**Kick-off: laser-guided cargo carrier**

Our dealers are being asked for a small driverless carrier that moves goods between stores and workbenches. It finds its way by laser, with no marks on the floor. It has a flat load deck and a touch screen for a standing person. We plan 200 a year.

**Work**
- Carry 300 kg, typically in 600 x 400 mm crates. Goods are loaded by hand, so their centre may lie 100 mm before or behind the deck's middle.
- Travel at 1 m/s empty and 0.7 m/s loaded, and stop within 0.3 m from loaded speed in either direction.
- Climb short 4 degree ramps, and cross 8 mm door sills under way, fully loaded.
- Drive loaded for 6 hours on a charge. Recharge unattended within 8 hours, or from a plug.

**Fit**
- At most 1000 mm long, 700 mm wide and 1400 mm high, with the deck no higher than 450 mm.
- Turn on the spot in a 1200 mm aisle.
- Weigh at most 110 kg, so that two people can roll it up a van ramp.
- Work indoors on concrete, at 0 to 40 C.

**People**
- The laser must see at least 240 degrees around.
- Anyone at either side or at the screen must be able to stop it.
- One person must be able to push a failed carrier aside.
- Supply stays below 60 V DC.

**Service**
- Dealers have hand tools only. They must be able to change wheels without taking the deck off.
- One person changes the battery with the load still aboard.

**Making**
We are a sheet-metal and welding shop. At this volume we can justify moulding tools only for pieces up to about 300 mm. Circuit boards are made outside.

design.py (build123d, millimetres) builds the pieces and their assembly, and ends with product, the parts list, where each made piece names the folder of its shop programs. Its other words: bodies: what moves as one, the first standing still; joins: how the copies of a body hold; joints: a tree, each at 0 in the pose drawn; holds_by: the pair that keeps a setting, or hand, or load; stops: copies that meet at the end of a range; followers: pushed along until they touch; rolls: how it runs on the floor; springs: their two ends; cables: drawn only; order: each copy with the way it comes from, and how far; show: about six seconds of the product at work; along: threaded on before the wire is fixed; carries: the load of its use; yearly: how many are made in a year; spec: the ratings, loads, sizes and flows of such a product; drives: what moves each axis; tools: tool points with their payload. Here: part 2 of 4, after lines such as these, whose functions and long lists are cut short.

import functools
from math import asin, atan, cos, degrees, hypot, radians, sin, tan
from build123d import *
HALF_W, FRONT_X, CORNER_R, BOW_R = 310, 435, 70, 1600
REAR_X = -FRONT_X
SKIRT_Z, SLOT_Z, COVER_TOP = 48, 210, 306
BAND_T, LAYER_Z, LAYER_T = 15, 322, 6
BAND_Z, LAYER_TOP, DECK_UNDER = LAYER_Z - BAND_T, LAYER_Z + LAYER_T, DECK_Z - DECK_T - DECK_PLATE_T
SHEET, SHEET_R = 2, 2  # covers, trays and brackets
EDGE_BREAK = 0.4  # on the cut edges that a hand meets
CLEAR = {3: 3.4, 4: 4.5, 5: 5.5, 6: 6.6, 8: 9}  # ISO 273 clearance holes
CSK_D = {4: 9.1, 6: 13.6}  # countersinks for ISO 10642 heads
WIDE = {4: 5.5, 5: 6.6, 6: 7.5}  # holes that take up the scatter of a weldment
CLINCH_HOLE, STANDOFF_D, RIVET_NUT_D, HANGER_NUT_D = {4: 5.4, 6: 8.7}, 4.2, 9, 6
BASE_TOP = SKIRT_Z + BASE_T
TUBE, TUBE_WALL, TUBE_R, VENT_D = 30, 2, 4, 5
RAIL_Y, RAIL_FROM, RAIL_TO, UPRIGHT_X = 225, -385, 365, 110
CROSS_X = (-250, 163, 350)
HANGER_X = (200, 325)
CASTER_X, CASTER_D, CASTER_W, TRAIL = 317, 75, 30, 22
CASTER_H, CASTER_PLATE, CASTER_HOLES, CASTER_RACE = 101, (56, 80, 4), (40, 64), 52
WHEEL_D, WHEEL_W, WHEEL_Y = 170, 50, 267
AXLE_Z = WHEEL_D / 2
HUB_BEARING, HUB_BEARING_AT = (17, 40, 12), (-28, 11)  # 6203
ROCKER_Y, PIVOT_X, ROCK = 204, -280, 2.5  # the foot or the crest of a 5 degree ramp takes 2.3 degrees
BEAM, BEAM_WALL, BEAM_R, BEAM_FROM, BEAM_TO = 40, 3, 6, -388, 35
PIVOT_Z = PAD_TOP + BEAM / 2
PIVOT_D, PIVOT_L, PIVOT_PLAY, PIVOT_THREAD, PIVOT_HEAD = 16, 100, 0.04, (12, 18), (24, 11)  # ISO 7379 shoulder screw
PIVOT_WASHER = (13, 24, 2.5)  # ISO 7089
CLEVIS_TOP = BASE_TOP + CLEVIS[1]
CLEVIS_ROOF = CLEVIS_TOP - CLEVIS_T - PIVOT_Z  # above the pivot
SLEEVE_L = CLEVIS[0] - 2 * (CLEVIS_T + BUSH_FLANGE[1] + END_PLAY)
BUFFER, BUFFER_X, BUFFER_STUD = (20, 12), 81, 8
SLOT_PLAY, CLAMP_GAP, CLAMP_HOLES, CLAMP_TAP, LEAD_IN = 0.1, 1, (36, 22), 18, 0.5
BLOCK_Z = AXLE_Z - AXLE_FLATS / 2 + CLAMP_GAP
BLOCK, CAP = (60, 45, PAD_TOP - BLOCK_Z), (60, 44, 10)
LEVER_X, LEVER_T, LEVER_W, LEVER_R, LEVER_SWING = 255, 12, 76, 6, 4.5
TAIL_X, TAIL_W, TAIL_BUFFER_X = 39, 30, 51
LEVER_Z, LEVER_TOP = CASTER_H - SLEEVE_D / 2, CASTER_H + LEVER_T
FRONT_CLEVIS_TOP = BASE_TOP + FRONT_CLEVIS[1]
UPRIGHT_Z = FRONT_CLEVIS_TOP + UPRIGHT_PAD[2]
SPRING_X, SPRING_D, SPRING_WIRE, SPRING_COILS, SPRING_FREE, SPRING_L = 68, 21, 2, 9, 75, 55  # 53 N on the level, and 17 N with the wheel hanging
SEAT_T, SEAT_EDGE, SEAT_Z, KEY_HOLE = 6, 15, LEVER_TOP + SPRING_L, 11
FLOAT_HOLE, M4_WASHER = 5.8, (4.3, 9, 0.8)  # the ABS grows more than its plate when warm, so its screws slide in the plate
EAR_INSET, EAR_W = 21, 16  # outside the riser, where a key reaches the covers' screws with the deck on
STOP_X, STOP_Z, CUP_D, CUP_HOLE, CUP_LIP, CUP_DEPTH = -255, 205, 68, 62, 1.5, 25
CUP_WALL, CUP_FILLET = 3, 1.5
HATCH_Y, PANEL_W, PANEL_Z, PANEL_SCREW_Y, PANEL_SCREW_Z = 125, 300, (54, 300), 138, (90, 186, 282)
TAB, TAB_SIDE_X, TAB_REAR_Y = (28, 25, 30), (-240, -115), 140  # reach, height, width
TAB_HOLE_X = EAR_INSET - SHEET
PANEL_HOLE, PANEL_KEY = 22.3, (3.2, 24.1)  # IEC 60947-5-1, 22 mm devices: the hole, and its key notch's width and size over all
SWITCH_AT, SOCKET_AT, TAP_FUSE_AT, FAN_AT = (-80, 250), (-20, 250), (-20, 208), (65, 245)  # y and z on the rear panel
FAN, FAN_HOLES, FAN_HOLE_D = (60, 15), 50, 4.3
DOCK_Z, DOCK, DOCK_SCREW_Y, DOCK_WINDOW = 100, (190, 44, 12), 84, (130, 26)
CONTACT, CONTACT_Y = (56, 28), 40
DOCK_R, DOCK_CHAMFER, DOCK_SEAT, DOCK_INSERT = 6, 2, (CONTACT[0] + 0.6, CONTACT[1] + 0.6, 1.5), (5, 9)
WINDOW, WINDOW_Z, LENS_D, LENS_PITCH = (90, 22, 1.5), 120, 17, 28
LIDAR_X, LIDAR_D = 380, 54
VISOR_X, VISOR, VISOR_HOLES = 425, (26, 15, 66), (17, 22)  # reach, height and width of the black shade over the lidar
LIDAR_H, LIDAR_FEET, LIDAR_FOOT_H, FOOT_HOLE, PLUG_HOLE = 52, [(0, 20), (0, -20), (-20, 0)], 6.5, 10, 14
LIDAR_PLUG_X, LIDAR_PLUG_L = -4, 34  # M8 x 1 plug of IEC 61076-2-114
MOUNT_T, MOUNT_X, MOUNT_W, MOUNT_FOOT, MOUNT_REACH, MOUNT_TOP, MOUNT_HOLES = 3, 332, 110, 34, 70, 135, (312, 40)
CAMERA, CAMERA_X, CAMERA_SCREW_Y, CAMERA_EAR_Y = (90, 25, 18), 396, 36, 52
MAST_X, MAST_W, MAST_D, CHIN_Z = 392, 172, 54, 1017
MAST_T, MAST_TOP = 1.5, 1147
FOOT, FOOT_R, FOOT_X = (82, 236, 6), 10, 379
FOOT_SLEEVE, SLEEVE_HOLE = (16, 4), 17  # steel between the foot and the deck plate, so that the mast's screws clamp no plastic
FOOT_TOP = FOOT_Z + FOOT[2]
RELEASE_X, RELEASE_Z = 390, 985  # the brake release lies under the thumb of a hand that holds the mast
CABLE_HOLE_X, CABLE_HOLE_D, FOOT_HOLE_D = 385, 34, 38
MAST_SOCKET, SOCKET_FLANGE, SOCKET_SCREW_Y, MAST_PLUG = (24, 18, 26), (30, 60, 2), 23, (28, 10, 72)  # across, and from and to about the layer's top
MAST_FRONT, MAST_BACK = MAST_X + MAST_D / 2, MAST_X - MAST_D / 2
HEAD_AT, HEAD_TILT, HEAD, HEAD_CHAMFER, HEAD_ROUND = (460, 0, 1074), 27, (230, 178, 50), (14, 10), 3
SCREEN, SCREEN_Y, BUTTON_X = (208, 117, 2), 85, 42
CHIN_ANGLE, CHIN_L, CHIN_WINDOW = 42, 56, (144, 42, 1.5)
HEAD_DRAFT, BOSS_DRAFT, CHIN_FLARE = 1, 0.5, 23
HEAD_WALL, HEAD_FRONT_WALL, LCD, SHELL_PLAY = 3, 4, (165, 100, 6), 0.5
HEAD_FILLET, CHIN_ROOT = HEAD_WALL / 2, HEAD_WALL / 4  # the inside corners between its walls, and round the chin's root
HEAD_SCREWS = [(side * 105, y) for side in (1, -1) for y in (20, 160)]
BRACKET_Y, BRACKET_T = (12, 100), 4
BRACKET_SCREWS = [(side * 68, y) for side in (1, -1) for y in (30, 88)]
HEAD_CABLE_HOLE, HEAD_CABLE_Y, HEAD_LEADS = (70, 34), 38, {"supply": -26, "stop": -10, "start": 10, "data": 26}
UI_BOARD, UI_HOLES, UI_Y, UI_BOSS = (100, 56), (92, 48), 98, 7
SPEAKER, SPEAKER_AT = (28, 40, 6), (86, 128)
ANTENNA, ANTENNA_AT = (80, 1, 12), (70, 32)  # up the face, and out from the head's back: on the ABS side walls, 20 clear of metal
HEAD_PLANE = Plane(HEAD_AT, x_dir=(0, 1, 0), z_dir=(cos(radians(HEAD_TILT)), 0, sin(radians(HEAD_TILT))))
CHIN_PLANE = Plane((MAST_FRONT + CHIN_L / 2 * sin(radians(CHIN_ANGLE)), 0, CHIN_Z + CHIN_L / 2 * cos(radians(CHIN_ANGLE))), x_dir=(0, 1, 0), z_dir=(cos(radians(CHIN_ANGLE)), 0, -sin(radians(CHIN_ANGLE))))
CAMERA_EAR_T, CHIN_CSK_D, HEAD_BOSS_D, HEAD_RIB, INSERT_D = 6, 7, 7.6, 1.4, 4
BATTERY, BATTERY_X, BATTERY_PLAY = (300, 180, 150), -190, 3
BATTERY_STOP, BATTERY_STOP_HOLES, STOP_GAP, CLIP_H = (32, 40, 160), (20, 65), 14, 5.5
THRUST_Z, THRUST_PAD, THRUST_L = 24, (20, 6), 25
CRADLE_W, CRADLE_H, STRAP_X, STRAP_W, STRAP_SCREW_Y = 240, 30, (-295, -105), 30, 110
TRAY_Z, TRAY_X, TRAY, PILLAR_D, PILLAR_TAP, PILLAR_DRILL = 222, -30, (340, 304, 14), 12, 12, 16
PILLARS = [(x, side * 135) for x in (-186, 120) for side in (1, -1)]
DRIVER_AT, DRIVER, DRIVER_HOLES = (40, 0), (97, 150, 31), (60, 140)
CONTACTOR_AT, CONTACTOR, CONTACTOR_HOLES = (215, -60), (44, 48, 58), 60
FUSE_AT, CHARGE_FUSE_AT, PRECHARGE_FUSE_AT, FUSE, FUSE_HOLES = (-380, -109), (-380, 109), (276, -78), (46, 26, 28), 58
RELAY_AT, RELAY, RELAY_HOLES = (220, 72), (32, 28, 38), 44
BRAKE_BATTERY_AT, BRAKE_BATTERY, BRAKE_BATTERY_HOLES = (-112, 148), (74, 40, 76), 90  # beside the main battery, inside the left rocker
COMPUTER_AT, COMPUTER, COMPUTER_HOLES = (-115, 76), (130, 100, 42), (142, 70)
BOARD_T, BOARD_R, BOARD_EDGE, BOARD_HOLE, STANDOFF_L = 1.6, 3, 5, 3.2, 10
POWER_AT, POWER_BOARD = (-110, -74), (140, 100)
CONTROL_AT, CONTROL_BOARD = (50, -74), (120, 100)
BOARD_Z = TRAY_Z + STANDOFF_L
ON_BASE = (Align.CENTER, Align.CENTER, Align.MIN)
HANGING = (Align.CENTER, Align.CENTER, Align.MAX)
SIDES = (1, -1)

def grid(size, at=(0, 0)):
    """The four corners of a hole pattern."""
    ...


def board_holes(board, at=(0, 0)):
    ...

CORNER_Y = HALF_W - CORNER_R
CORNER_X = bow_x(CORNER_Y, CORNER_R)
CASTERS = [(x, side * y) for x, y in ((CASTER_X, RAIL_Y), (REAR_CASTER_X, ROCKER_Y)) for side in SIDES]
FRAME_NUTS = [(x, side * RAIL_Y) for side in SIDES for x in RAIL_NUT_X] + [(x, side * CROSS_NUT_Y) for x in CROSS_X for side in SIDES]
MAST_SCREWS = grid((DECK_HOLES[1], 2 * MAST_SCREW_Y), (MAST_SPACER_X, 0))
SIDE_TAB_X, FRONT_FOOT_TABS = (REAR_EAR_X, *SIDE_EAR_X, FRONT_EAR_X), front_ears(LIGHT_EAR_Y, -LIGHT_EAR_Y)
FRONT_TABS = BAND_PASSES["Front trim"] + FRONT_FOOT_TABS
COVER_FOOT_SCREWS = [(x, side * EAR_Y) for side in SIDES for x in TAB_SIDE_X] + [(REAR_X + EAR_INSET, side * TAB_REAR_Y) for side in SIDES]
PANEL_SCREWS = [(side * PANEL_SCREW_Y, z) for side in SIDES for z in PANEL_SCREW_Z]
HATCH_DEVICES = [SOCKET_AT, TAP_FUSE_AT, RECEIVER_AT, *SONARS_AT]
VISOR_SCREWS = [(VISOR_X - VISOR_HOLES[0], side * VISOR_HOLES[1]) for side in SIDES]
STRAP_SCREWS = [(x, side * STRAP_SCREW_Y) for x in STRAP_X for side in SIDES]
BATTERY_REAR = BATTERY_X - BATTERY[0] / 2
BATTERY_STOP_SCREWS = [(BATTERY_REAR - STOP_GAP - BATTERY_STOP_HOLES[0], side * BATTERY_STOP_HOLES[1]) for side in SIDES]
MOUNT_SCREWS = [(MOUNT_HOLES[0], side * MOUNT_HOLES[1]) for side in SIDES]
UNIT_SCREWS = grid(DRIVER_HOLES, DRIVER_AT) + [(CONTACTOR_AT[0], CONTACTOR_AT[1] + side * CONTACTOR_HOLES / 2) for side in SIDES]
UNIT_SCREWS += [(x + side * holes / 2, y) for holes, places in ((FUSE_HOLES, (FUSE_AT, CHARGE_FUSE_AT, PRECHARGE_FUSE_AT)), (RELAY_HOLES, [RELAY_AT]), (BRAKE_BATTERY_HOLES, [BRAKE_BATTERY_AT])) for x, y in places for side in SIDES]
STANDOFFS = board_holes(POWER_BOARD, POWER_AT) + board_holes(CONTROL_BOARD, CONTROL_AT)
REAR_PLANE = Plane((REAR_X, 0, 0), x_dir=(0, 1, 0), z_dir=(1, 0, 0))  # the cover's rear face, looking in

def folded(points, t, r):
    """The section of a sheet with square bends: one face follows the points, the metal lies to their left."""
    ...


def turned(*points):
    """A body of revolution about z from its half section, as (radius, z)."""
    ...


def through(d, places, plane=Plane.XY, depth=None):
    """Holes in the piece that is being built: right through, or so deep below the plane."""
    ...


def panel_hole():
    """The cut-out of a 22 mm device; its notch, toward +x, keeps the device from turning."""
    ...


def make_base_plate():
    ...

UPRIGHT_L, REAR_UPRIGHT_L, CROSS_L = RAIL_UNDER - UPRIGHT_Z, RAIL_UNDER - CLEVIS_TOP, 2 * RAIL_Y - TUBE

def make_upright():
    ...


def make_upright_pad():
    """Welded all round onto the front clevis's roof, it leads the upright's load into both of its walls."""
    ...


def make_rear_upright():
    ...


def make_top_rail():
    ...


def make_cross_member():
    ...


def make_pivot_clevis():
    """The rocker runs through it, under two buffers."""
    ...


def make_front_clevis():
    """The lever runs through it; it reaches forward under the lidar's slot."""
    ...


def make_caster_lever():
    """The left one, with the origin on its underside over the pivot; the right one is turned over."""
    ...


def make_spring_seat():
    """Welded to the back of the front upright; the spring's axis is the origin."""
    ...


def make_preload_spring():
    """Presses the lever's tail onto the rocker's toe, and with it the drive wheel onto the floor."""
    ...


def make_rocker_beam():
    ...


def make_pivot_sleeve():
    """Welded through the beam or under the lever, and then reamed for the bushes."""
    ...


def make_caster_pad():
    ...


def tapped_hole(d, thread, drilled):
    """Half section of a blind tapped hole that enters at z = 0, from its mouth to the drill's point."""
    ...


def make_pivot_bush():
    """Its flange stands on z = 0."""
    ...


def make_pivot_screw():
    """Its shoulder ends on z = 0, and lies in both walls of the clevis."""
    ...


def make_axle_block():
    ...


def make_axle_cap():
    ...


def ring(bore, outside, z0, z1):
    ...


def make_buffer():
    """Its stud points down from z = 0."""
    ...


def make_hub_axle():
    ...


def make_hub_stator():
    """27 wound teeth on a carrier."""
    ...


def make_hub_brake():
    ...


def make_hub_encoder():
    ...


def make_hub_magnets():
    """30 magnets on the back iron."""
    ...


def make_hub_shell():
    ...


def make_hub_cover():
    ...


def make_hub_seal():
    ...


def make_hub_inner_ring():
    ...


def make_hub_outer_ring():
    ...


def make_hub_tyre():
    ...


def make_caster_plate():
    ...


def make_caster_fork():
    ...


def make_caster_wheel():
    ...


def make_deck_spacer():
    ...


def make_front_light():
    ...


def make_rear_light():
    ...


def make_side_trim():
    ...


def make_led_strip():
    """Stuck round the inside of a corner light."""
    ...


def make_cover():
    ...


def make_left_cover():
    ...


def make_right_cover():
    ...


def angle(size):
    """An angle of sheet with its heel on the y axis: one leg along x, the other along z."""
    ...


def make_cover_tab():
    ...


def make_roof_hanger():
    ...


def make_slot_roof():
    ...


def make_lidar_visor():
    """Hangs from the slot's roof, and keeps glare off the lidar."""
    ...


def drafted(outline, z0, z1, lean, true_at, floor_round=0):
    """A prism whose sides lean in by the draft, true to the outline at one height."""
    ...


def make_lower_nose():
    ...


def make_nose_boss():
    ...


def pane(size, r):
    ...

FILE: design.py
def make_sensor_mount():
    """A Z of sheet: the lidar stands on it and the camera hangs under it."""
    high = MOUNT_TOP - BASE_TOP
    with BuildPart() as mount:
        with BuildSketch(Plane.XZ):
            add(folded([(-MOUNT_FOOT, 0), (0, 0), (0, high - MOUNT_T), (MOUNT_REACH, high - MOUNT_T)], MOUNT_T, MOUNT_T))
        extrude(amount=MOUNT_W / 2, both=True)
        with BuildSketch(Plane.YZ):
            with Locations((0, high / 2)):
                RectangleRounded(50, 44, 10)
        extrude(amount=-MOUNT_T, mode=Mode.SUBTRACT)
        through(WIDE[4], [(x - MOUNT_X, y) for x, y in MOUNT_SCREWS])
        through(CLEAR[3], [(LIDAR_X - MOUNT_X + x, y) for x, y in LIDAR_FEET] + [(CAMERA_X - MOUNT_X, side * CAMERA_SCREW_Y) for side in SIDES])
        through(PLUG_HOLE, [(LIDAR_X + LIDAR_PLUG_X - MOUNT_X, 0)])
    return mount.part


def make_stop_cup():
    """The lip lies on z = 0, the outside of the cover."""
    lip, neck, floor, under = CUP_D / 2, CUP_HOLE / 2 - 0.4, 23, -CUP_DEPTH - CUP_WALL
    with BuildPart() as cup:
        add(turned((PANEL_HOLE / 2, under), (floor + CUP_WALL, under), (neck, -2.5), (neck, 0), (lip, 0), (lip, CUP_LIP - 0.7), (lip - 0.7, CUP_LIP), (neck - 1, CUP_LIP), (neck - CUP_WALL, -1), (floor, -CUP_DEPTH), (PANEL_HOLE / 2, -CUP_DEPTH)))
        for z, r in ((-CUP_DEPTH, CUP_FILLET), (under, CUP_FILLET + CUP_WALL)):
            fillet(cup.edges().filter_by_position(Axis.Z, z - 0.01, z + 0.01).sort_by(SortBy.LENGTH)[-1], r)
        extrude(Pos(0, 0, -CUP_DEPTH) * panel_hole(), CUP_WALL, dir=(0, 0, -1), mode=Mode.SUBTRACT)
    return cup.part


def make_rear_panel():
    """The battery hatch; x across, y up, its inner face on z = 0."""
    with BuildPart() as panel:
        with BuildSketch():
            with Locations((0, sum(PANEL_Z) / 2)):
                RectangleRounded(PANEL_W, PANEL_Z[1] - PANEL_Z[0], 8)
            with Locations((0, DOCK_Z)):
                RectangleRounded(*DOCK_WINDOW, 6, mode=Mode.SUBTRACT)
            for row, long in zip(range(-3, 4), (28, 44, 52, 54, 52, 44, 28)):
                with Locations((FAN_AT[0], FAN_AT[1] + 7 * row)):
                    SlotOverall(long, 4, mode=Mode.SUBTRACT)
            with Locations(*HATCH_DEVICES):
                add(panel_hole(), mode=Mode.SUBTRACT)
        extrude(amount=-SHEET)
        through(CUP_HOLE, [SWITCH_AT])
        through(CLEAR[4], PANEL_SCREWS + grid((FAN_HOLES, FAN_HOLES), FAN_AT) + [(side * DOCK_SCREW_Y, DOCK_Z) for side in SIDES])
    return panel.part


def make_dock_block():
    """Insulates the two charging contacts; its back lies on z = 0."""
    with BuildPart() as block:
        add(pane(DOCK, DOCK_R))
        chamfer(block.edges().group_by(Axis.Z)[-1], DOCK_CHAMFER)
        with BuildSketch(Plane.XY.offset(DOCK[2])):
            with GridLocations(2 * CONTACT_Y, 0, 2, 1):
                RectangleRounded(*DOCK_SEAT[:2], 4)
        extrude(amount=-DOCK_SEAT[2], mode=Mode.SUBTRACT)
        through(CLEAR[4], [(side * CONTACT_Y, 0) for side in SIDES])
        through(DOCK_INSERT[0], [(side * DOCK_SCREW_Y, 0) for side in SIDES], Plane.XY.offset(DOCK_INSERT[1]), DOCK_INSERT[1])
    return block.part


def make_dock_contact():
    with BuildPart() as contact:
        add(pane((*CONTACT, SHEET), 4))
        Hole(2)
    return contact.part


# ---------------------------------------------------------------- mast and head

def head_back_z(x):
    """The height of the head's back at x."""
    corner = HEAD_PLANE.from_local_coords((0, 0, -HEAD[2]))
    return corner.Z + (corner.X - x) / tan(radians(HEAD_TILT))


RELEASE = Plane((RELEASE_X, MAST_W / 2, RELEASE_Z), x_dir=(0, 0, -1), z_dir=(0, 1, 0)).location


def mast_channel():
    """A channel, open to the rear; its cheeks rise to the slanted back of the head."""
    front, edge, half = MAST_D / 2, MAST_D / 2 - 2 * MAST_T, MAST_W / 2
    high, chin, low = MAST_TOP - FOOT_TOP, CHIN_Z - FOOT_TOP, head_back_z(MAST_X + edge) - FOOT_TOP
    with BuildPart() as mast:
        with BuildSketch():
            add(folded([(-front, -half), (front, -half), (front, half), (-front, half)], MAST_T, MAST_T))
        extrude(amount=high)
        with BuildSketch(Plane.XZ):
            Polygon((edge, chin), (front + 1, chin), (front + 1, high), (edge - (high - low) * tan(radians(HEAD_TILT)), high), (edge, low), align=None)
        extrude(amount=half, both=True, mode=Mode.SUBTRACT)
        extrude(Pos(-MAST_X, 0, -FOOT_TOP) * RELEASE * panel_hole(), MAST_T, dir=(0, -1, 0), mode=Mode.SUBTRACT)
    return mast.part


def make_mast():
    """The rear corners are broken, beside the welds of the back."""
    with BuildPart() as mast:
        add(mast_channel())
        rear = mast.edges().filter_by(Axis.Z).group_by(Axis.X)[0].sort_by(Axis.Y)
        chamfer([rear[0], rear[-1]], EDGE_BREAK)
    return mast.part


def make_mast_back():
    with BuildPart() as back:
        Box(MAST_W - 2 * MAST_T, MAST_TOP - FOOT_TOP, MAST_T, align=(Align.CENTER, Align.MIN, Align.MIN))
    return back.part


def make_mast_foot():
    with BuildPart() as foot:
        add(pane(FOOT, FOOT_R))
        with Locations(*[(x - FOOT_X, y, FOOT[2]) for x, y in MAST_SCREWS]):
            CounterSinkHole(CLEAR[6] / 2, CSK_D[6] / 2, counter_sink_angle=90)
        through(FOOT_HOLE_D, [(CABLE_HOLE_X + 2 - FOOT_X, 0)])
    return foot.part


def make_foot_sleeve():
    return ring(CLEAR[6], FOOT_SLEEVE[0], 0, FOOT_SLEEVE[1])


def make_head_bracket():
    with BuildPart() as bracket:
        with BuildSketch():
            with Locations((0, sum(BRACKET_Y) / 2)):
                Rectangle(MAST_W - 2 * MAST_T, BRACKET_Y[1] - BRACKET_Y[0])
            with Locations((0, HEAD_CABLE_Y)):
                RectangleRounded(HEAD_CABLE_HOLE[0] + 4, HEAD_CABLE_HOLE[1] + 4, 10, mode=Mode.SUBTRACT)
        extrude(amount=-BRACKET_T)
        through(4, BRACKET_SCREWS)
    return bracket.part


def head_outline(inset=0):
    half, high, (low, top) = HEAD[0] / 2, HEAD[1], HEAD_CHAMFER
    right = [(half - low, 0), (half, low), (half, high - top), (half - top, high)]
    with BuildSketch() as outline:
        Polygon(*right, *[(-x, y) for x, y in right[::-1]], align=None)
        fillet(outline.vertices(), 6)
        if inset:
            offset(amount=-inset)
    return outline.sketch


def chin_section(wall=0):
    """The wedge under the screen, seen from the side; with a wall, the room in it, open to the mast and the head."""
    slope = tan(radians(CHIN_ANGLE))
    back, front = MAST_FRONT - 2 * MAST_T + SHELL_PLAY - 4 * wall, MAST_FRONT + CHIN_L * sin(radians(CHIN_ANGLE)) - wall
    under = lambda x: HEAD_AT[2] + (x - HEAD_AT[0]) * tan(radians(HEAD_TILT)) + wall + 1.5
    ramp = lambda x: CHIN_Z + (x - MAST_FRONT) / slope + wall / sin(radians(CHIN_ANGLE))
    tip = [(back, ramp(back))] if wall else [(back, CHIN_Z + SHELL_PLAY), (MAST_FRONT + SHELL_PLAY * slope, CHIN_Z + SHELL_PLAY)]
    with BuildSketch(Plane.XZ) as section:
        Polygon(*tip, (front, ramp(front)), (front, under(front)), (back, under(back)), align=None)
    return section.sketch


def head_body(wall=0, front_wall=0):
    """The head with the camera's chin as a solid, in the head's own axes; with walls, the room in it."""
    with BuildPart() as chin:
        extrude(HEAD_PLANE.location.inverse() * chin_section(front_wall), MAST_W / 2 - wall, both=True)
        draft(chin.faces().filter_by(Axis.X), Plane.XY.offset(-HEAD[2] - 14), HEAD_DRAFT)
        if wall:
            mouths = [chin.faces().sort_by(Axis.Y)[-1], chin.faces().sort_by(Axis.Z)[0]]
            fillet(chin.edges() - [edge for mouth in mouths for edge in mouth.edges()], HEAD_FILLET)
    with BuildPart() as body:
        add(drafted(head_outline(wall), -HEAD[2], -front_wall, HEAD_DRAFT, -HEAD[2]))
        fillet(body.edges().group_by(Axis.Z)[-1], HEAD_FILLET if wall else HEAD_ROUND)
        add(chin.part)
        if not wall:
            fillet(body.edges(Select.NEW).filter_by_position(Axis.Z, HEAD_WALL - HEAD[2], 0), CHIN_ROOT)
    return body.part


CHIN_IN_HEAD = Plane(HEAD_PLANE.location.inverse() * CHIN_PLANE.location)
HEAD_BUTTONS = [Pos(side * BUTTON_X, HEAD[1], -HEAD[2]) * Rot(HEAD_DRAFT - 90, 0, 0) * Pos(0, -HEAD[2] / 2) for side in (-1, 1)]


def chin_opening():
    """The window's seat and the camera's view, flared so that a slide can leave them downward."""
    with BuildPart() as opening:
        with BuildSketch(CHIN_IN_HEAD.offset(-CHIN_WINDOW[2])):
            RectangleRounded(CHIN_WINDOW[0] + 0.6, CHIN_WINDOW[1] + 0.6, 3)
        extrude(amount=CHIN_WINDOW[2], taper=-CHIN_FLARE)
        with BuildSketch(CHIN_IN_HEAD.offset(-HEAD_FRONT_WALL)):
            RectangleRounded(CAMERA[0] - 6, CAMERA[1] - 4, 4)
        extrude(amount=HEAD_FRONT_WALL - CHIN_WINDOW[2], taper=-CHIN_FLARE)
    return opening.part


def button_holes(reach):
    with BuildPart() as holes:
        with BuildSketch(Plane.XZ.offset(HEAD_WALL + 1 - HEAD[1])):
            with Locations(*[(button.position.X, button.position.Z) for button in HEAD_BUTTONS]):
                add(panel_hole())
        extrude(amount=-reach)
    return holes.part


def screen_opening():
    with BuildPart() as opening:
        with BuildSketch(Plane.XY.offset(-SCREEN[2])):
            with Locations((0, SCREEN_Y)):
                RectangleRounded(LCD[0] + 2, LCD[1] + 2, 2)
        extrude(amount=SCREEN[2] - HEAD_FRONT_WALL)
    return opening.part


def make_head_shell():
    top, floor = HEAD_WALL - HEAD[2], -HEAD_FRONT_WALL
    with BuildPart() as shell:
        add(head_body())
        add(head_body(HEAD_WALL, HEAD_FRONT_WALL), mode=Mode.SUBTRACT)
        with BuildSketch():
            with Locations((0, SCREEN_Y)):
                RectangleRounded(SCREEN[0] + 2 * SHELL_PLAY, SCREEN[1] + 2 * SHELL_PLAY, 4)
        extrude(amount=-SCREEN[2], mode=Mode.SUBTRACT)
        add([screen_opening(), chin_opening(), button_holes(2 * HEAD_WALL)], mode=Mode.SUBTRACT)
        with Locations(*[CHIN_IN_HEAD * Pos(side * CAMERA_EAR_Y, 0, -CHIN_WINDOW[2]) for side in SIDES]):
            CounterSinkHole(CLEAR[3] / 2, CHIN_CSK_D / 2, HEAD_FRONT_WALL, 90)
        for x, y in HEAD_SCREWS:  # cored bosses, each tied to the wall by a rib
            with Locations((x, y)):
                add(drafted(head_boss(x / abs(x)), top, floor, -BOSS_DRAFT, top))
                add(turned((0, top), (INSERT_D / 2, top), (INSERT_D / 2, top + 6), (INSERT_D / 2 - (floor - top - 6) * tan(radians(BOSS_DRAFT)), floor - 1), (0, floor - 1)), mode=Mode.SUBTRACT)
    return shell.part


def head_boss(side):
    with BuildSketch() as boss:
        Circle(HEAD_BOSS_D / 2)
        with Locations((side * 4, 0)):
            Rectangle(8, HEAD_RIB)
    return boss.sketch


def make_head_back():
    """Its outer face lies on z = 0."""
    with BuildPart() as back:
        with BuildSketch():
            add(head_outline(HEAD_WALL + SHELL_PLAY))
            with Locations((0, HEAD_CABLE_Y)):
                RectangleRounded(*HEAD_CABLE_HOLE, 8, mode=Mode.SUBTRACT)
            with Locations(SPEAKER_AT), GridLocations(0, 7, 1, 5):
                SlotOverall(18, 3, mode=Mode.SUBTRACT)
        extrude(amount=HEAD_WALL)
        through(STANDOFF_D, grid(UI_HOLES, (0, UI_Y)))
        through(CLEAR[3], HEAD_SCREWS)
        through(CLEAR[4], BRACKET_SCREWS)
    return back.part


def make_chin_window():
    return pane(CHIN_WINDOW, 3)


def make_screen():
    with BuildPart() as screen:
        add(pane(SCREEN, 4))
        Box(*LCD, align=HANGING)
    return screen.part


def make_screen_computer():
    with BuildPart() as board:
        add(pane((*UI_BOARD, BOARD_T), 3))
        with Locations((0, 2, BOARD_T)):
            Box(28, 28, 7, align=ON_BASE)
        with Locations(*[(x, 8 - UI_BOARD[1] / 2, BOARD_T) for x in (-26, 26)], (34, 8, BOARD_T), (-32, 8, BOARD_T)):
            Box(14, 14, 10, align=ON_BASE)
        through(BOARD_HOLE, grid(UI_HOLES))
    return board.part


def make_antenna():
    with BuildPart() as antenna:
        Box(*ANTENNA, align=(Align.CENTER, Align.MIN, Align.CENTER))
    return antenna.part


def make_speaker():
    with BuildPart() as speaker:
        add(pane(SPEAKER, 5))
        Box(20, 32, 1, align=ON_BASE, mode=Mode.SUBTRACT)
    return speaker.part


def make_mast_socket():
    """All of the head's leads part here; its flange lies on z = 0."""
    across, under, high = MAST_SOCKET
    with BuildPart() as socket:
        add(turned((0, -under), (across / 2, -under), (across / 2, high - 1), (across / 2 - 1, high), (0, high)))
        add(pane(SOCKET_FLANGE, 10))
        with Locations((across / 2, 0, SOCKET_FLANGE[2])):  # its key
            Box(2, 3, high - 3, align=ON_BASE)
        through(CLEAR[4], [(0, side * SOCKET_SCREW_Y) for side in SIDES])
    return socket.part


def make_mast_plug():
    """Its grip stands up through the deck into the mast's foot."""
    across, low, high = MAST_PLUG
    with BuildPart() as plug:
        add(turned((0, low), (across / 2, low), (across / 2, high - 2), (across / 2 - 2, high), (0, high)))
        add(make_mast_socket(), mode=Mode.SUBTRACT)
    return plug.part


def make_head_grommet():
    """Fills the hole in the head's back and grips the leads that hang down the mast."""
    with BuildPart() as grommet:
        add(pane((HEAD_CABLE_HOLE[0] + 1, HEAD_CABLE_HOLE[1] + 1, HEAD_WALL), 8.5))
        add(Pos(0, 0, HEAD_WALL) * pane((HEAD_CABLE_HOLE[0] + 6, HEAD_CABLE_HOLE[1] + 6, 1.5), 11))
        through(4, [(x, 0) for x in HEAD_LEADS.values()])
    return grommet.part


# ---------------------------------------------------------------- bought electrics

STOP_STROKE, START_STROKE, BARREL_D, BARREL_L = 4, 2, 22, 38


def barrel(collar, high):
    """A 22 mm panel device: the collar stands on z = 0, with a key under it; the threaded barrel and its terminals point down."""
    with BuildPart() as device:
        add(turned((0, -BARREL_L), (9, -BARREL_L), (9, -18), (BARREL_D / 2, -18), (BARREL_D / 2, 0), (collar / 2, 0), (collar / 2, high - 1), (collar / 2 - 1, high), (0, high)))
        with Locations((BARREL_D / 2, 0)):
            Box(3.4, PANEL_KEY[0] - 0.2, 1.4, align=HANGING)
    return device.part


def make_stop_body():
    with BuildPart() as body:
        add(barrel(28, 9))
        add(turned((0, -6), (8, -6), (8, 3), (6, 3), (6, 9), (0, 9)), mode=Mode.SUBTRACT)
    return body.part


def make_stop_button():
    with BuildPart() as button:
        add(turned((0, -STOP_STROKE + 2), (7.9, -STOP_STROKE + 2), (7.9, 3), (5.9, 3), (5.9, 10 + STOP_STROKE), (16, 10 + STOP_STROKE), (16, 26), (0, 26)))
        fillet(button.edges().group_by(Axis.Z)[-1], 3)
    return button.part


def make_start_body():
    with BuildPart() as body:
        add(barrel(28, 9))
        add(turned((0, -4), (8, -4), (8, 3), (6, 3), (6, 9), (0, 9)), mode=Mode.SUBTRACT)
    return body.part


def make_start_button():
    return turned((0, START_STROKE - 4), (7.9, START_STROKE - 4), (7.9, 3), (5.9, 3), (5.9, 9.5 + START_STROKE), (13, 9.5 + START_STROKE), (13, 14), (12, 15), (0, 15))


def make_main_switch():
    with BuildPart() as switch:
        add(barrel(38, 6))
        with Locations((0, 0, 6)):
            Box(9, 34, 14, align=ON_BASE)
    return switch.part


def make_release_switch():
    """Its collar guards the button."""
    with BuildPart() as switch:
        add(barrel(28, 8))
        add(turned((0, -4), (9.5, -4), (9.5, 5), (8.5, 5), (8.5, 8), (0, 8)), mode=Mode.SUBTRACT)
    return switch.part


def make_release_button():
    return turned((0, START_STROKE - 4), (9.4, START_STROKE - 4), (9.4, 5), (8.4, 5), (8.4, 7), (0, 7))


def make_sonar():
    with BuildPart() as sonar:
        add(barrel(28, 3))
        add(ring(15, 18, 2, 3), mode=Mode.SUBTRACT)
    return sonar.part


def make_dock_receiver():
    with BuildPart() as receiver:
        add(barrel(28, 5))
        through(7, [(side * 5, 0) for side in SIDES], Plane.XY.offset(5), 4)
    return receiver.part


def make_tap_fuse():
    with BuildPart() as holder:
        add(barrel(28, 4))
        with Locations((0, 0, 4)):
            Box(2, 14, 2.4, mode=Mode.SUBTRACT)
    return holder.part


def make_charge_socket():
    with BuildPart() as socket:
        add(barrel(28, 4))
        through(16, [(0, 0)], Plane.XY.offset(4), 14)
        with Locations(*[(side * 3.5, 0, -10) for side in SIDES]):
            Cylinder(1.25, 10, align=ON_BASE)
        with Locations((0, 8, -10)):
            Box(2, 3, 14, align=ON_BASE)
    return socket.part


def make_fan():
    with BuildPart() as fan:
        with BuildSketch():
            RectangleRounded(FAN[0], FAN[0], 4)
            Circle(FAN[0] / 2 - 2, mode=Mode.SUBTRACT)
            Circle(12)
        extrude(amount=FAN[1])
        with Locations((0, 0, FAN[1] - 1)), PolarLocations(20, 4, 45):
            Box(18, 3, 2)
        with Locations((0, 0, 6.5)), PolarLocations(18.5, 7):
            Box(16, 12, 1, rotation=(40, 0, 0))
        through(FAN_HOLE_D, grid((FAN_HOLES, FAN_HOLES)))
    return fan.part


def make_lidar():
    """Its feet and its socket reach through the nose to the mount, on z = 0, where shims level it."""
    r, top = LIDAR_D / 2, LIDAR_FOOT_H + LIDAR_H
    with BuildPart() as lidar:
        add(turned((0, LIDAR_FOOT_H), (r, LIDAR_FOOT_H), (r, 28), (r - 1, 29), (r - 2, top - 2), (r - 4, top), (0, top)))
        with Locations(*LIDAR_FEET):
            Cylinder(4, LIDAR_FOOT_H, align=ON_BASE)
        with Locations((LIDAR_PLUG_X, 0)):
            Cylinder(6, LIDAR_FOOT_H, align=ON_BASE)
        through(3, LIDAR_FEET, Plane.XY.offset(8), 8)
        through(8, [(LIDAR_PLUG_X, 0)], Plane.XY.offset(9), 9)
    return lidar.part


def make_lidar_plug():
    """Its thread points down from z = 0."""
    return turned(*shank(8, 7), (4, 0), (5, 0), (5, 16), (4.5, 16), (4.5, LIDAR_PLUG_L - 8), (3, LIDAR_PLUG_L), (0, LIDAR_PLUG_L))


def camera():
    """A stereo depth camera that looks along +z from z = 0."""
    with BuildPart() as body:
        with BuildSketch():
            RectangleRounded(*CAMERA[:2], 5)
        extrude(amount=-CAMERA[2])
        through(11, [(k * LENS_PITCH, 0) for k in (-1, 0, 1)], depth=1)
    return body.part


def make_nose_camera():
    with BuildPart() as body:
        add(camera())
        through(3, [(side * CAMERA_SCREW_Y, -CAMERA[2] / 2) for side in SIDES], Plane.XZ.offset(7 - CAMERA[1] / 2), 7)
    return body.part


def make_head_camera():
    with BuildPart() as body:
        add(camera())
        with Locations(*[(side * (CAMERA_EAR_Y - 2), 0) for side in SIDES]):
            Box(14, 10, CAMERA_EAR_T, align=HANGING)
        through(3, [(side * CAMERA_EAR_Y, 0) for side in SIDES])
    return body.part


def make_battery():
    with BuildPart() as battery:
        Box(*BATTERY, align=ON_BASE)
        fillet(battery.edges(), 5)
        with Locations((-BATTERY[0] / 2, -50, 116), (-BATTERY[0] / 2, 20, 136)):
            Box(24, 36, 16)
        with BuildSketch(Plane.XY.offset(64)):  # the handle
            with Locations((-BATTERY[0] / 2, 0)):
                RectangleRounded(68, 120, 14)
                RectangleRounded(54, 104, 8, mode=Mode.SUBTRACT)
        extrude(amount=14)
    return battery.part


def make_driver():
    with BuildPart() as driver:
        Box(*DRIVER[:2], 2, align=ON_BASE)
        Box(DRIVER[0], DRIVER[1] - 22, DRIVER[2] - 8, align=ON_BASE)
        with Locations((-18, 0)), GridLocations(6, 0, 9, 1):
            Box(2, 70, DRIVER[2], align=ON_BASE)
        with Locations((35, 0), (-5, 52), (-5, -52)):
            Box(16, 20, DRIVER[2], align=ON_BASE)
        with Locations((35, -40), (35, 40)):
            Box(12, 20, DRIVER[2], align=ON_BASE)
        through(CLEAR[4], grid(DRIVER_HOLES))
    return driver.part


def make_contactor():
    with BuildPart() as contactor:
        add(pane((20, CONTACTOR_HOLES + 12, 2), 5))
        add(pane((*CONTACTOR[:2], CONTACTOR[2] - 8), 10))
        with GridLocations(0, 24, 1, 2):
            Cylinder(5, CONTACTOR[2], align=ON_BASE)
        through(CLEAR[4], [(0, side * CONTACTOR_HOLES / 2) for side in SIDES])
    return contactor.part


def make_fuse():
    with BuildPart() as holder:
        add(pane((FUSE_HOLES + 12, 16, 2), 4))
        add(pane((*FUSE[:2], FUSE[2] - 6), 4))
        with GridLocations(24, 0, 2, 1):
            Cylinder(4, FUSE[2], align=ON_BASE)
        through(CLEAR[4], [(side * FUSE_HOLES / 2, 0) for side in SIDES])
    return holder.part


def make_brake_relay():
    with BuildPart() as relay:
        add(pane((RELAY_HOLES + 12, 16, 2), 4))
        add(pane((*RELAY[:2], RELAY[2] - 8), 2))
        add(pane((RELAY[0] - 6, RELAY[1] - 10, RELAY[2]), 2))  # its keyed plug
        through(CLEAR[4], [(side * RELAY_HOLES / 2, 0) for side in SIDES])
    return relay.part


def make_brake_battery():
    """Opens the brakes for pushing when the carrier has no other power."""
    with BuildPart() as battery:
        add(pane((BRAKE_BATTERY_HOLES + 12, 16, 2), 4))
        add(pane(BRAKE_BATTERY, 4))
        through(CLEAR[4], [(side * BRAKE_BATTERY_HOLES / 2, 0) for side in SIDES])
    return battery.part


COMPUTER_PORTS = {"control": -40, "supply": -24, "screen": -8, "head camera": 8, "nose camera": 24, "lidar": 40}
PORT_Z = 16


def make_computer():
    with BuildPart() as computer:
        Box(COMPUTER_HOLES[0] + 12, COMPUTER[1] - 14, 2, align=ON_BASE)
        Box(*COMPUTER[:2], COMPUTER[2] - 12, align=ON_BASE)
        with GridLocations(0, 7, 1, 14):
            Box(COMPUTER[0], 2, COMPUTER[2], align=ON_BASE)
        with Locations((0, 0, COMPUTER[2] - 12)):
            Cylinder(27, 12, align=ON_BASE, mode=Mode.SUBTRACT)
            Cylinder(11, 10, align=ON_BASE)
            with PolarLocations(17, 9):
                Box(14, 1.5, 9, rotation=(0, 0, 25), align=ON_BASE)
        with Locations(*[(COMPUTER[0] / 2, y, PORT_Z) for y in COMPUTER_PORTS.values()]):
            Box(2, 12, 9, mode=Mode.SUBTRACT)
        through(CLEAR[4], grid(COMPUTER_HOLES))
    return computer.part


# ---------------------------------------------------------------- trays and boards

def make_battery_cradle():
    """Open to the hatch, so that the battery slides out under its straps."""
    half = BATTERY[0] / 2 + SHEET
    with BuildPart() as cradle:
        with BuildSketch(Plane.XZ):
            add(folded([(-BATTERY[0] / 2, 0), (half, 0), (half, CRADLE_H)], SHEET, SHEET_R))
        extrude(amount=CRADLE_W / 2, both=True)
        through(WIDE[4], [(x - BATTERY_X, y) for x, y in STRAP_SCREWS])
    return cradle.part


def make_battery_strap():
    """Guides the battery and keeps it from jumping, with room all round."""
    foot, leg, high = CRADLE_W / 2, BATTERY[1] / 2 + BATTERY_PLAY, BATTERY[2] + BATTERY_PLAY
    with BuildPart() as strap:
        with BuildSketch(Plane.YZ):
            add(folded([(-foot, 0), (-leg, 0), (-leg, high), (leg, high), (leg, 0), (foot, 0)], SHEET, SHEET_R))
        extrude(amount=STRAP_W / 2, both=True)
        through(WIDE[4], [(0, side * STRAP_SCREW_Y) for side in SIDES])
    return strap.part


def make_battery_stop():
    with BuildPart() as stop:
        add(angle(BATTERY_STOP))
        through(WIDE[4], [(BATTERY_STOP_HOLES[0], side * BATTERY_STOP_HOLES[1]) for side in SIDES])
        through(CLINCH_HOLE[6], [(0, THRUST_Z)], Plane.YZ)
    return stop.part


def make_thrust_screw():
    """Turned from the hatch, it clamps the battery against the cradle's lip; its pad's face is z = 0."""
    (across, high), top = THRUST_PAD, THRUST_PAD[1] + THRUST_L
    return socketed(turned((0, 0), (across / 2, 0), (across / 2, high / 2), (5, high), (3, high), (3, top - 0.6), (2.4, top), (0, top)), 3, top, 3)


def make_cable_clip():
    with BuildPart() as clip:
        Box(16, 16, 1.5, align=ON_BASE)
        with BuildSketch(Plane.YZ):
            with Locations((0, CLIP_H)):
                Circle(4.25)
                Circle(2.5, mode=Mode.SUBTRACT)
        extrude(amount=4, both=True)
    return clip.part


PILLAR_L = TRAY_Z - BASE_TOP


def make_pillar():
    r, hole = PILLAR_D / 2, tapped_hole(5, PILLAR_TAP, PILLAR_DRILL)
    return turned(*hole[::-1], (r - LEAD_IN, 0), (r, LEAD_IN), (r, PILLAR_L - LEAD_IN), (r - LEAD_IN, PILLAR_L), *[(x, PILLAR_L - z) for x, z in hole])

def make_electronics_tray():
    long, half, high = TRAY[0], TRAY[1] / 2, TRAY[2]
    on_tray = lambda places: [(x - TRAY_X, y) for x, y in places]
    with BuildPart() as tray:
        with BuildSketch(Plane.YZ):
            add(folded([(-half, high), (-half, 0), (half, 0), (half, high)], SHEET, SHEET_R))
        extrude(amount=long / 2, both=True)
        through(CLEAR[5], on_tray(PILLARS))
        through(STANDOFF_D, on_tray(STANDOFFS))
        through(CLINCH_HOLE[4], on_tray(grid(COMPUTER_HOLES, COMPUTER_AT)))
    return tray.part


def circuit_board(size):
    with BuildPart() as board:
        add(pane((*size, BOARD_T), BOARD_R))
        through(BOARD_HOLE, board_holes(size))
    return board.part


def make_power_board():
    return circuit_board(POWER_BOARD)


def make_control_board():
    return circuit_board(CONTROL_BOARD)


# ---------------------------------------------------------------- fasteners

def socketed(head, key, top, depth):
    with BuildPart() as screw:
        add(head)
        with BuildSketch(Plane.XY.offset(top)):
            RegularPolygon(key / 2, 6, major_radius=False)
        extrude(amount=-depth, mode=Mode.SUBTRACT)
    return screw.part


def shank(d, length):
    return [(0, -length), (0.4 * d, -length), (d / 2, 0.1 * d - length)]


def make_cap_screw(d, length):
    """ISO 4762."""
    head, key = {6: (10, 5), 8: (13, 6), 10: (16, 8)}[d]
    return socketed(turned(*shank(d, length), (d / 2, 0), (head / 2, 0), (head / 2, 0.9 * d), (head / 2 - 0.1 * d, d), (0, d)), key, d, 0.55 * d)


def make_button_screw(d, length):
    """ISO 7380."""
    head, key = {3: (5.7, 2), 4: (7.6, 2.5), 5: (9.5, 3), 6: (10.5, 4), 8: (14, 5)}[d]
    high = 0.55 * d
    return socketed(turned(*shank(d, length), (d / 2, 0), (head / 2, 0), (head / 2, 0.15 * high), (0.42 * head, 0.55 * high), (0.7 * key, high), (0, high)), key, high, 0.6 * high)


def make_countersunk_screw(d, length):
    """ISO 10642."""
    return socketed(turned(*shank(d, length), (d / 2, -0.62 * d), (1.12 * d, 0), (0, 0)), 2 * d / 3, 0, 0.42 * d)


def make_nut(d, flats, high):
    with BuildPart() as nut:
        with BuildSketch():
            RegularPolygon(flats / 2, 6, major_radius=False)
            Circle(d / 2, mode=Mode.SUBTRACT)
        extrude(amount=high)
    return nut.part


def make_lock_nut(d, flats, hexagon, high):
    """ISO 10511."""
    with BuildPart() as nut:
        add(make_nut(d, flats, hexagon))
        add(turned((d / 2, hexagon), (0.47 * flats, hexagon), (0.4 * flats, high), (d / 2, high)))
    return nut.part


def make_clinch_nut(d, across, high):
    return turned((d / 2, -0.9), (CLINCH_HOLE[d] / 2, -0.9), (CLINCH_HOLE[d] / 2, 0), (across / 2, 0), (across / 2, high), (d / 2, high))


def make_stud(d, length):
    return turned((0, 0), (d / 2, 0), (d / 2, length - 0.12 * d), (0.39 * d, length), (0, length))


def make_insert(d, length):
    return ring(d, d + 1, -length, 0)


def make_rivet_nut():
    return ring(6, RIVET_NUT_D, -15, 0)


# ---------------------------------------------------------------- places

UP, DOWN = Rot(0, 0, 0), Rot(180, 0, 0)


def at(places, z, way=UP, on=Location()):
    return [on * Pos(x, y, z) * way for x, y in places]


def pair(x, y, z, thick):
    """The places of a plate on the left, and of its copy turned over on the right."""
    return [Pos(x, y, z), Pos(x, -y, z + thick) * DOWN]


HANDS = [Rot(0, 0, 0), Rot(0, 0, 180)]  # left, right
ROCKERS = [Pos(0, side * ROCKER_Y) for side in SIDES]
PIVOTS = [Pos(PIVOT_X, side * ROCKER_Y, PIVOT_Z) for side in SIDES]
LEVER_PIVOTS = [Pos(LEVER_X, side * ROCKER_Y, LEVER_Z) for side in SIDES]
PINS = [pivot * Rot(-side * 90, 0, 0) for pivot, side in zip(PIVOTS + LEVER_PIVOTS, 2 * SIDES)]  # z points outboard
SPRINGS = [(SPRING_X, side * ROCKER_Y) for side in SIDES]
HUBS = [hand * Pos(0, WHEEL_Y, AXLE_Z) * Rot(-90, 0, 0) for hand in HANDS]
HEAD_FACE, HEAD_REAR, CHIN = HEAD_PLANE.location, HEAD_PLANE.offset(-HEAD[2]).location, CHIN_PLANE.location
PANEL, PANEL_OUT = REAR_PLANE.location, REAR_PLANE.offset(-SHEET).location
DOCK_PLACE = PANEL_OUT * Pos(0, DOCK_Z) * DOWN
CUPS = [Pos(STOP_X, side * HALF_W, STOP_Z) * Rot(-side * 90, 0, 0) for side in SIDES]
HEAD_STOP, START = [HEAD_FACE * button for button in HEAD_BUTTONS]
STOPS = [cup * Pos(0, 0, -CUP_DEPTH) for cup in CUPS] + [HEAD_STOP]
SWITCH_CUP, *PANEL_DEVICES = at([SWITCH_AT, *HATCH_DEVICES], 0, DOWN, PANEL_OUT)
MAIN_SWITCH = SWITCH_CUP * Pos(0, 0, -CUP_DEPTH)
COVER_TABS = {name: [Pos(x, side * (HALF_W - SHEET), BASE_TOP) * Rot(0, 0, -side * 90) for x in TAB_SIDE_X] + [Pos(REAR_X + SHEET, side * TAB_REAR_Y, BASE_TOP)]
              + [Pos(x, side * (HALF_W - SHEET), BAND_Z) * Rot(0, 0, -side * 90) * DOWN for x in SIDE_TAB_X] for name, side in zip(("Left cover-1", "Right cover-1"), SIDES)}
COVER_TABS["Cover-1"] = [Pos(x, y, z) * Rot(0, 0, 180 + degrees(asin(y / (BOW_R - EAR_INSET)))) * way * Pos(-TAB_HOLE_X, 0)
                         for places, z, way in ((FRONT_TABS, BAND_Z, DOWN), (FRONT_FOOT_TABS, SLOT_Z + SHEET, UP)) for x, y in places]
TAB_HOSTS, TABS = zip(*[(name, tab) for name, tabs in COVER_TABS.items() for tab in tabs])
HANGERS = [(x, side) for side in SIDES for x in HANGER_X]
BAND_HANDS = pair(0, 0, BAND_Z, BAND_T)
BAND_MID = BAND_Z + BAND_T / 2
LEDS = [Pos(x, side * CORNER_Y, BAND_MID) * Rot(0, 0, side * turn) for x, turn in ((CORNER_X, 51), (REAR_X + CORNER_R, 135)) for side in SIDES]
ANTENNAS = [HEAD_REAR * Pos(side * (HEAD[0] / 2 - HEAD_WALL), ANTENNA_AT[0]) * Rot(0, -side * HEAD_DRAFT, 0) * Pos(0, 0, ANTENNA_AT[1]) * Rot(0, 0, side * 90) for side in SIDES]
BATTERY_Z, STRAP_Y, M4_NUT_H = BASE_TOP + SHEET, BATTERY[1] / 2 + BATTERY_PLAY + SHEET, 3.2
THRUST = Pos(BATTERY_REAR, 0, BASE_TOP + THRUST_Z) * Rot(0, -90, 0)
PACK_Z = BATTERY_Z + 116

if __name__ == "__main__":
    base_plate, upright, upright_pad, rear_upright = make_base_plate(), make_upright(), make_upright_pad(), make_rear_upright()
    top_rail, cross_member, rivet_nut = make_top_rail(), make_cross_member(), make_rivet_nut()
    caster_plate, caster_fork, caster_wheel = make_caster_plate(), make_caster_fork(), make_caster_wheel()
    pivot_clevis, rocker_beam, pivot_sleeve, caster_pad = make_pivot_clevis(), make_rocker_beam(), make_pivot_sleeve(), make_caster_pad()
    front_clevis, caster_lever, spring_seat, preload_spring = make_front_clevis(), make_caster_lever(), make_spring_seat(), make_preload_spring()
    pivot_bush, pivot_screw, axle_block, axle_cap, buffer = make_pivot_bush(), make_pivot_screw(), make_axle_block(), make_axle_cap(), make_buffer()
    hub_axle, hub_stator, hub_brake, hub_encoder, hub_magnets = make_hub_axle(), make_hub_stator(), make_hub_brake(), make_hub_encoder(), make_hub_magnets()
    hub_shell, hub_cover, hub_seal, hub_tyre = make_hub_shell(), make_hub_cover(), make_hub_seal(), make_hub_tyre()
    hub_inner_ring, hub_outer_ring = make_hub_inner_ring(), make_hub_outer_ring()
    battery_strap, pillar, fuse, sonar = make_battery_strap(), make_pillar(), make_fuse(), make_sonar()
    cover_tab, roof_hanger, nose_boss, stop_cup, dock_contact = make_cover_tab(), make_roof_hanger(), make_nose_boss(), make_stop_cup(), make_dock_contact()
    stop_body, stop_button, deck_spacer, foot_sleeve = make_stop_body(), make_stop_button(), make_deck_spacer(), make_foot_sleeve()
    front_light, rear_light, side_trim, led_strip, antenna = make_front_light(), make_rear_light(), make_side_trim(), make_led_strip(), make_antenna()
    m4x6, m4x8, m4x10, m4x12, m4x20, m4x25, m4x30 = [make_button_screw(4, length) for length in (6, 8, 10, 12, 20, 25, 30)]
    m3x6, m3x8, m5x10, m5x12, m6x20 = [make_button_screw(*size) for size in ((3, 6), (3, 8), (5, 10), (5, 12), (6, 20))]
    caster_screw, clamp_screw, spring_pilot = make_cap_screw(6, 14), make_cap_screw(8, 25), make_cap_screw(10, 12)
    spacer_screw, mast_screw, flush_screw = [make_countersunk_screw(*size) for size in ((6, 16), (6, 30), (4, 20))]
    clinch_nut, standoff, m3_insert, m4_insert = make_clinch_nut(4, 7.9, 2), ring(3, STANDOFF_D, 0, STANDOFF_L), make_insert(3, 4), make_insert(4, 6)
    contact_stud, pivot_washer, m4_washer = make_stud(4, 20), ring(*PIVOT_WASHER[:2], 0, PIVOT_WASHER[2]), ring(*M4_WASHER[:2], 0, M4_WASHER[2])
    chin_screw, hanger_nut, cable_clip = make_countersunk_screw(3, 8), ring(4, HANGER_NUT_D, -11, 0), make_cable_clip()
    m4_nut, m4_lock_nut, pivot_nut, panel_nut = make_nut(4, 7, M4_NUT_H), make_lock_nut(4, 7, M4_NUT_H, 5), make_lock_nut(12, 18, 10.8, 14.4), make_nut(BARREL_D, 26, 4)

    assembly = Compound(children=[
        Location((0, 0, SKIRT_Z)) * base_plate,  # Base plate-1
        *[pivot * front_clevis for pivot in LEVER_PIVOTS],  # Front clevis
        *[Pos(UPRIGHT_X, side * ROCKER_Y, FRONT_CLEVIS_TOP) * upright_pad for side in SIDES],  # Upright pad
        *[Pos(UPRIGHT_X, side * RAIL_Y, UPRIGHT_Z) * Rot(0, -90, 0) * upright for side in SIDES],  # Upright
        *[place * spring_seat for place in pair(*SPRINGS[0], SEAT_Z, SEAT_T)],  # Spring seat
        *[pivot * pivot_clevis for pivot in PIVOTS],  # Pivot clevis
        *[Pos(PIVOT_X, side * RAIL_Y, CLEVIS_TOP) * Rot(0, -90, 0) * rear_upright for side in SIDES],  # Rear upright
        *[Pos(RAIL_FROM, side * RAIL_Y, LAYER_Z - TUBE / 2) * top_rail for side in SIDES],  # Top rail
        *[Pos(x, -CROSS_L / 2, LAYER_Z - TUBE / 2) * Rot(0, 0, 90) * cross_member for x in CROSS_X],  # Cross member
        *[place * rivet_nut for place in at(FRAME_NUTS, LAYER_Z)],  # Rivet nut
        *[place * caster_plate for place in at(CASTERS, CASTER_H)],  # Caster plate
        *[place * caster_fork for place in at(CASTERS, CASTER_H, Rot(0, 0, 180))],  # Caster fork
        *[Pos(x - TRAIL, y, CASTER_D / 2) * Rot(90, 0, 0) * caster_wheel for x, y in CASTERS],  # Caster wheel
        *[place * caster_screw for caster in CASTERS for place in at(grid(CASTER_HOLES, caster), CASTER_H - CASTER_PLATE[2], DOWN)],  # Caster screw
        *[rocker * Pos(BEAM_FROM, 0, PIVOT_Z) * rocker_beam for rocker in ROCKERS],  # Rocker beam
        *[place * caster_lever for place in pair(LEVER_X, ROCKER_Y, CASTER_H, LEVER_T)],  # Caster lever
        *[pin * pivot_sleeve for pin in PINS],  # Pivot sleeve
        *[place * caster_pad for place in at(CASTERS[2:], CASTER_H)],  # Caster pad
        *[rocker * Pos(0, 0, BLOCK_Z) * axle_block for rocker in ROCKERS],  # Axle block
        *[rocker * Pos(0, 0, BLOCK_Z - CLAMP_GAP - CAP[2]) * axle_cap for rocker in ROCKERS],  # Axle cap
        *[place * clamp_screw for rocker in ROCKERS for place in at(grid(CLAMP_HOLES), BLOCK_Z - CLAMP_GAP - CAP[2], DOWN, rocker)],  # Clamp screw
        *[pin * way * Pos(0, 0, SLEEVE_L / 2) * pivot_bush for pin in PINS for way in (UP, DOWN)],  # Pivot bush
        *[pin * Pos(0, 0, -PIVOT_L / 2) * pivot_screw for pin in PINS],  # Pivot screw
        *[pin * Pos(0, 0, -PIVOT_L / 2) * DOWN * pivot_washer for pin in PINS],  # Pivot washer
        *[pin * Pos(0, 0, -PIVOT_L / 2 - PIVOT_WASHER[2]) * DOWN * pivot_nut for pin in PINS],  # Pivot nut
        *[pivot * Pos(side * BUFFER_X, 0, CLEVIS_ROOF) * DOWN * buffer for pivot in PIVOTS for side in SIDES],  # Buffer
        *[rocker * Pos(TAIL_BUFFER_X, 0, CASTER_H) * DOWN * buffer for rocker in ROCKERS],  # Buffer
        *[place * spring_pilot for place in at(SPRINGS, LEVER_TOP) + at(SPRINGS, SEAT_Z, DOWN)],  # Spring pilot
        *[place * preload_spring for place in at(SPRINGS, LEVER_TOP)],  # Preload spring
        *[hub * hub_axle for hub in HUBS],  # Hub axle
        *[hub * hub_stator for hub in HUBS],  # Hub stator
        *[hub * hub_brake for hub in HUBS],  # Hub brake
        *[hub * hub_encoder for hub in HUBS],  # Hub encoder
        *[hub * Pos(0, 0, z) * hub_inner_ring for hub in HUBS for z in HUB_BEARING_AT],  # Hub inner ring
        *[hub * Pos(0, 0, z) * hub_outer_ring for hub in HUBS for z in HUB_BEARING_AT],  # Hub outer ring
        *[hub * hub_magnets for hub in HUBS],  # Hub rotor
        *[hub * hub_shell for hub in HUBS],  # Hub shell
        *[hub * hub_cover for hub in HUBS],  # Hub cover
        *[hub * hub_seal for hub in HUBS],  # Hub seal
        *[hub * hub_tyre for hub in HUBS],  # Hub tyre
        Location((BATTERY_X, 0, BASE_TOP)) * make_battery_cradle(),  # Battery cradle-1
        Location((BATTERY_X, 0, BATTERY_Z)) * make_battery(),  # Battery-1
        *[Pos(x, 0, BATTERY_Z) * battery_strap for x in STRAP_X],  # Battery strap
        *[Pos(x, side * STRAP_Y, PACK_Z) * Rot(-side * 90, 0, 0) * cable_clip for x in STRAP_X for side in SIDES],  # Cable clip
        *[place * m4x8 for place in at(STRAP_SCREWS, BATTERY_Z + SHEET)],  # Strap screw
        Location((BATTERY_REAR - STOP_GAP, 0, BASE_TOP), (0, 0, 180)) * make_battery_stop(),  # Battery stop-1
        THRUST * Pos(0, 0, STOP_GAP) * DOWN * make_clinch_nut(6, 11, 4),  # Thrust nut-1
        THRUST * make_thrust_screw(),  # Thrust screw-1
        THRUST * Pos(0, 0, STOP_GAP + SHEET) * make_nut(6, 10, 5.2),  # Thrust lock nut-1
        *[place * m4x6 for place in at(BATTERY_STOP_SCREWS, BASE_TOP + SHEET)],  # Battery stop screw
        Location((*DRIVER_AT, BASE_TOP)) * make_driver(),  # Servo driver-1
        Location((*CONTACTOR_AT, BASE_TOP)) * make_contactor(),  # Contactor-1
        Location((*FUSE_AT, BASE_TOP)) * fuse,  # Fuse holder-1
        Location((*CHARGE_FUSE_AT, BASE_TOP)) * fuse,  # Charge fuse-1
        Location((*PRECHARGE_FUSE_AT, BASE_TOP)) * fuse,  # Precharge fuse-1
        Location((*RELAY_AT, BASE_TOP)) * make_brake_relay(),  # Brake relay-1
        Location((*BRAKE_BATTERY_AT, BASE_TOP)) * make_brake_battery(),  # Brake battery-1
        *[place * m4x6 for place in at(UNIT_SCREWS, BASE_TOP + 2)],  # Unit screw
        *[place * pillar for place in at(PILLARS, BASE_TOP)],  # Pillar
        *[place * m5x12 for place in at(PILLARS, SKIRT_Z, DOWN)],  # Pillar screw
        Location((TRAY_X, 0, TRAY_Z)) * make_electronics_tray(),  # Electronics tray-1
        *[place * m5x10 for place in at(PILLARS, TRAY_Z + SHEET)],  # Tray screw
        *[place * standoff for place in at(STANDOFFS, TRAY_Z)],  # Standoff
        *[place * clinch_nut for place in at(grid(COMPUTER_HOLES, COMPUTER_AT), TRAY_Z, DOWN)],  # Tray nut
        Location((*COMPUTER_AT, TRAY_Z + SHEET)) * make_computer(),  # Computer-1
        *[place * m4x8 for place in at(grid(COMPUTER_HOLES, COMPUTER_AT), TRAY_Z + SHEET + 2)],  # Computer screw
        Location((*POWER_AT, BOARD_Z)) * make_power_board(),  # Power board-1
        Location((*CONTROL_AT, BOARD_Z)) * make_control_board(),  # Control board-1
        *[place * m3x6 for place in at(STANDOFFS, BOARD_Z + BOARD_T)],  # Board screw
        Location((MOUNT_X, 0, BASE_TOP)) * make_sensor_mount(),  # Sensor mount-1
        *[place * m4x8 for place in at(MOUNT_SCREWS, BASE_TOP + MOUNT_T)],  # Mount screw
        Plane.YZ.location * Pos(0, MOUNT_TOP - MOUNT_T - CAMERA[1] / 2, CAMERA_X + CAMERA[2] / 2) * make_nose_camera(),  # Nose camera-1
        *[place * m3x8 for place in at([(CAMERA_X, side * CAMERA_SCREW_Y) for side in SIDES], MOUNT_TOP)],  # Nose camera screw
        Location((LIDAR_X, 0, MOUNT_TOP)) * make_lidar(),  # Lidar-1
        *[place * m3x8 for place in at(LIDAR_FEET, MOUNT_TOP - MOUNT_T, DOWN, Pos(LIDAR_X, 0))],  # Lidar screw
        Location((LIDAR_X + LIDAR_PLUG_X, 0, MOUNT_TOP)) * DOWN * make_lidar_plug(),  # Lidar plug-1
        Location((0, 0, SLOT_Z)) * make_slot_roof(),  # Slot roof-1
        Location((VISOR_X, 0, SLOT_Z), (0, 180, 0)) * make_lidar_visor(),  # Lidar visor-1
        *[place * clinch_nut for place in at(VISOR_SCREWS, SLOT_Z - SHEET, DOWN)],  # Visor nut
        *[place * m4x8 for place in at(VISOR_SCREWS, SLOT_Z + SHEET)],  # Visor screw
        *[Pos(x, side * (RAIL_Y + TUBE / 2), SLOT_Z + SHEET) * Rot(0, 0, side * 90) * roof_hanger for x, side in HANGERS],  # Roof hanger
        *[Pos(x, side * (RAIL_Y + TUBE / 2 + SHEET), LAYER_Z - TUBE / 2) * Rot(-side * 90, 0, 0) * m4x12 for x, side in HANGERS],  # Hanger screw
        *[Pos(x, side * (RAIL_Y + TUBE / 2), LAYER_Z - TUBE / 2) * Rot(-side * 90, 0, 0) * hanger_nut for x, side in HANGERS],  # Hanger nut
        Location() * make_cover(),  # Cover-1
        Location() * make_left_cover(),  # Left cover-1
        Location() * make_right_cover(),  # Right cover-1
        *[tab * cover_tab for tab in TABS],  # Cover tab
        *[tab * Pos(TAB_HOLE_X, 0, SHEET) * clinch_nut for tab in TABS],  # Tab nut
        *[place * clinch_nut for place in at(PANEL_SCREWS, SHEET, on=PANEL)],  # Hatch nut
        *[place * m4x10 for place in at(COVER_FOOT_SCREWS, SKIRT_Z, DOWN) + at(FRONT_FOOT_TABS, SLOT_Z, DOWN)],  # Cover foot screw
        Location() * make_lower_nose(),  # Lower nose-1
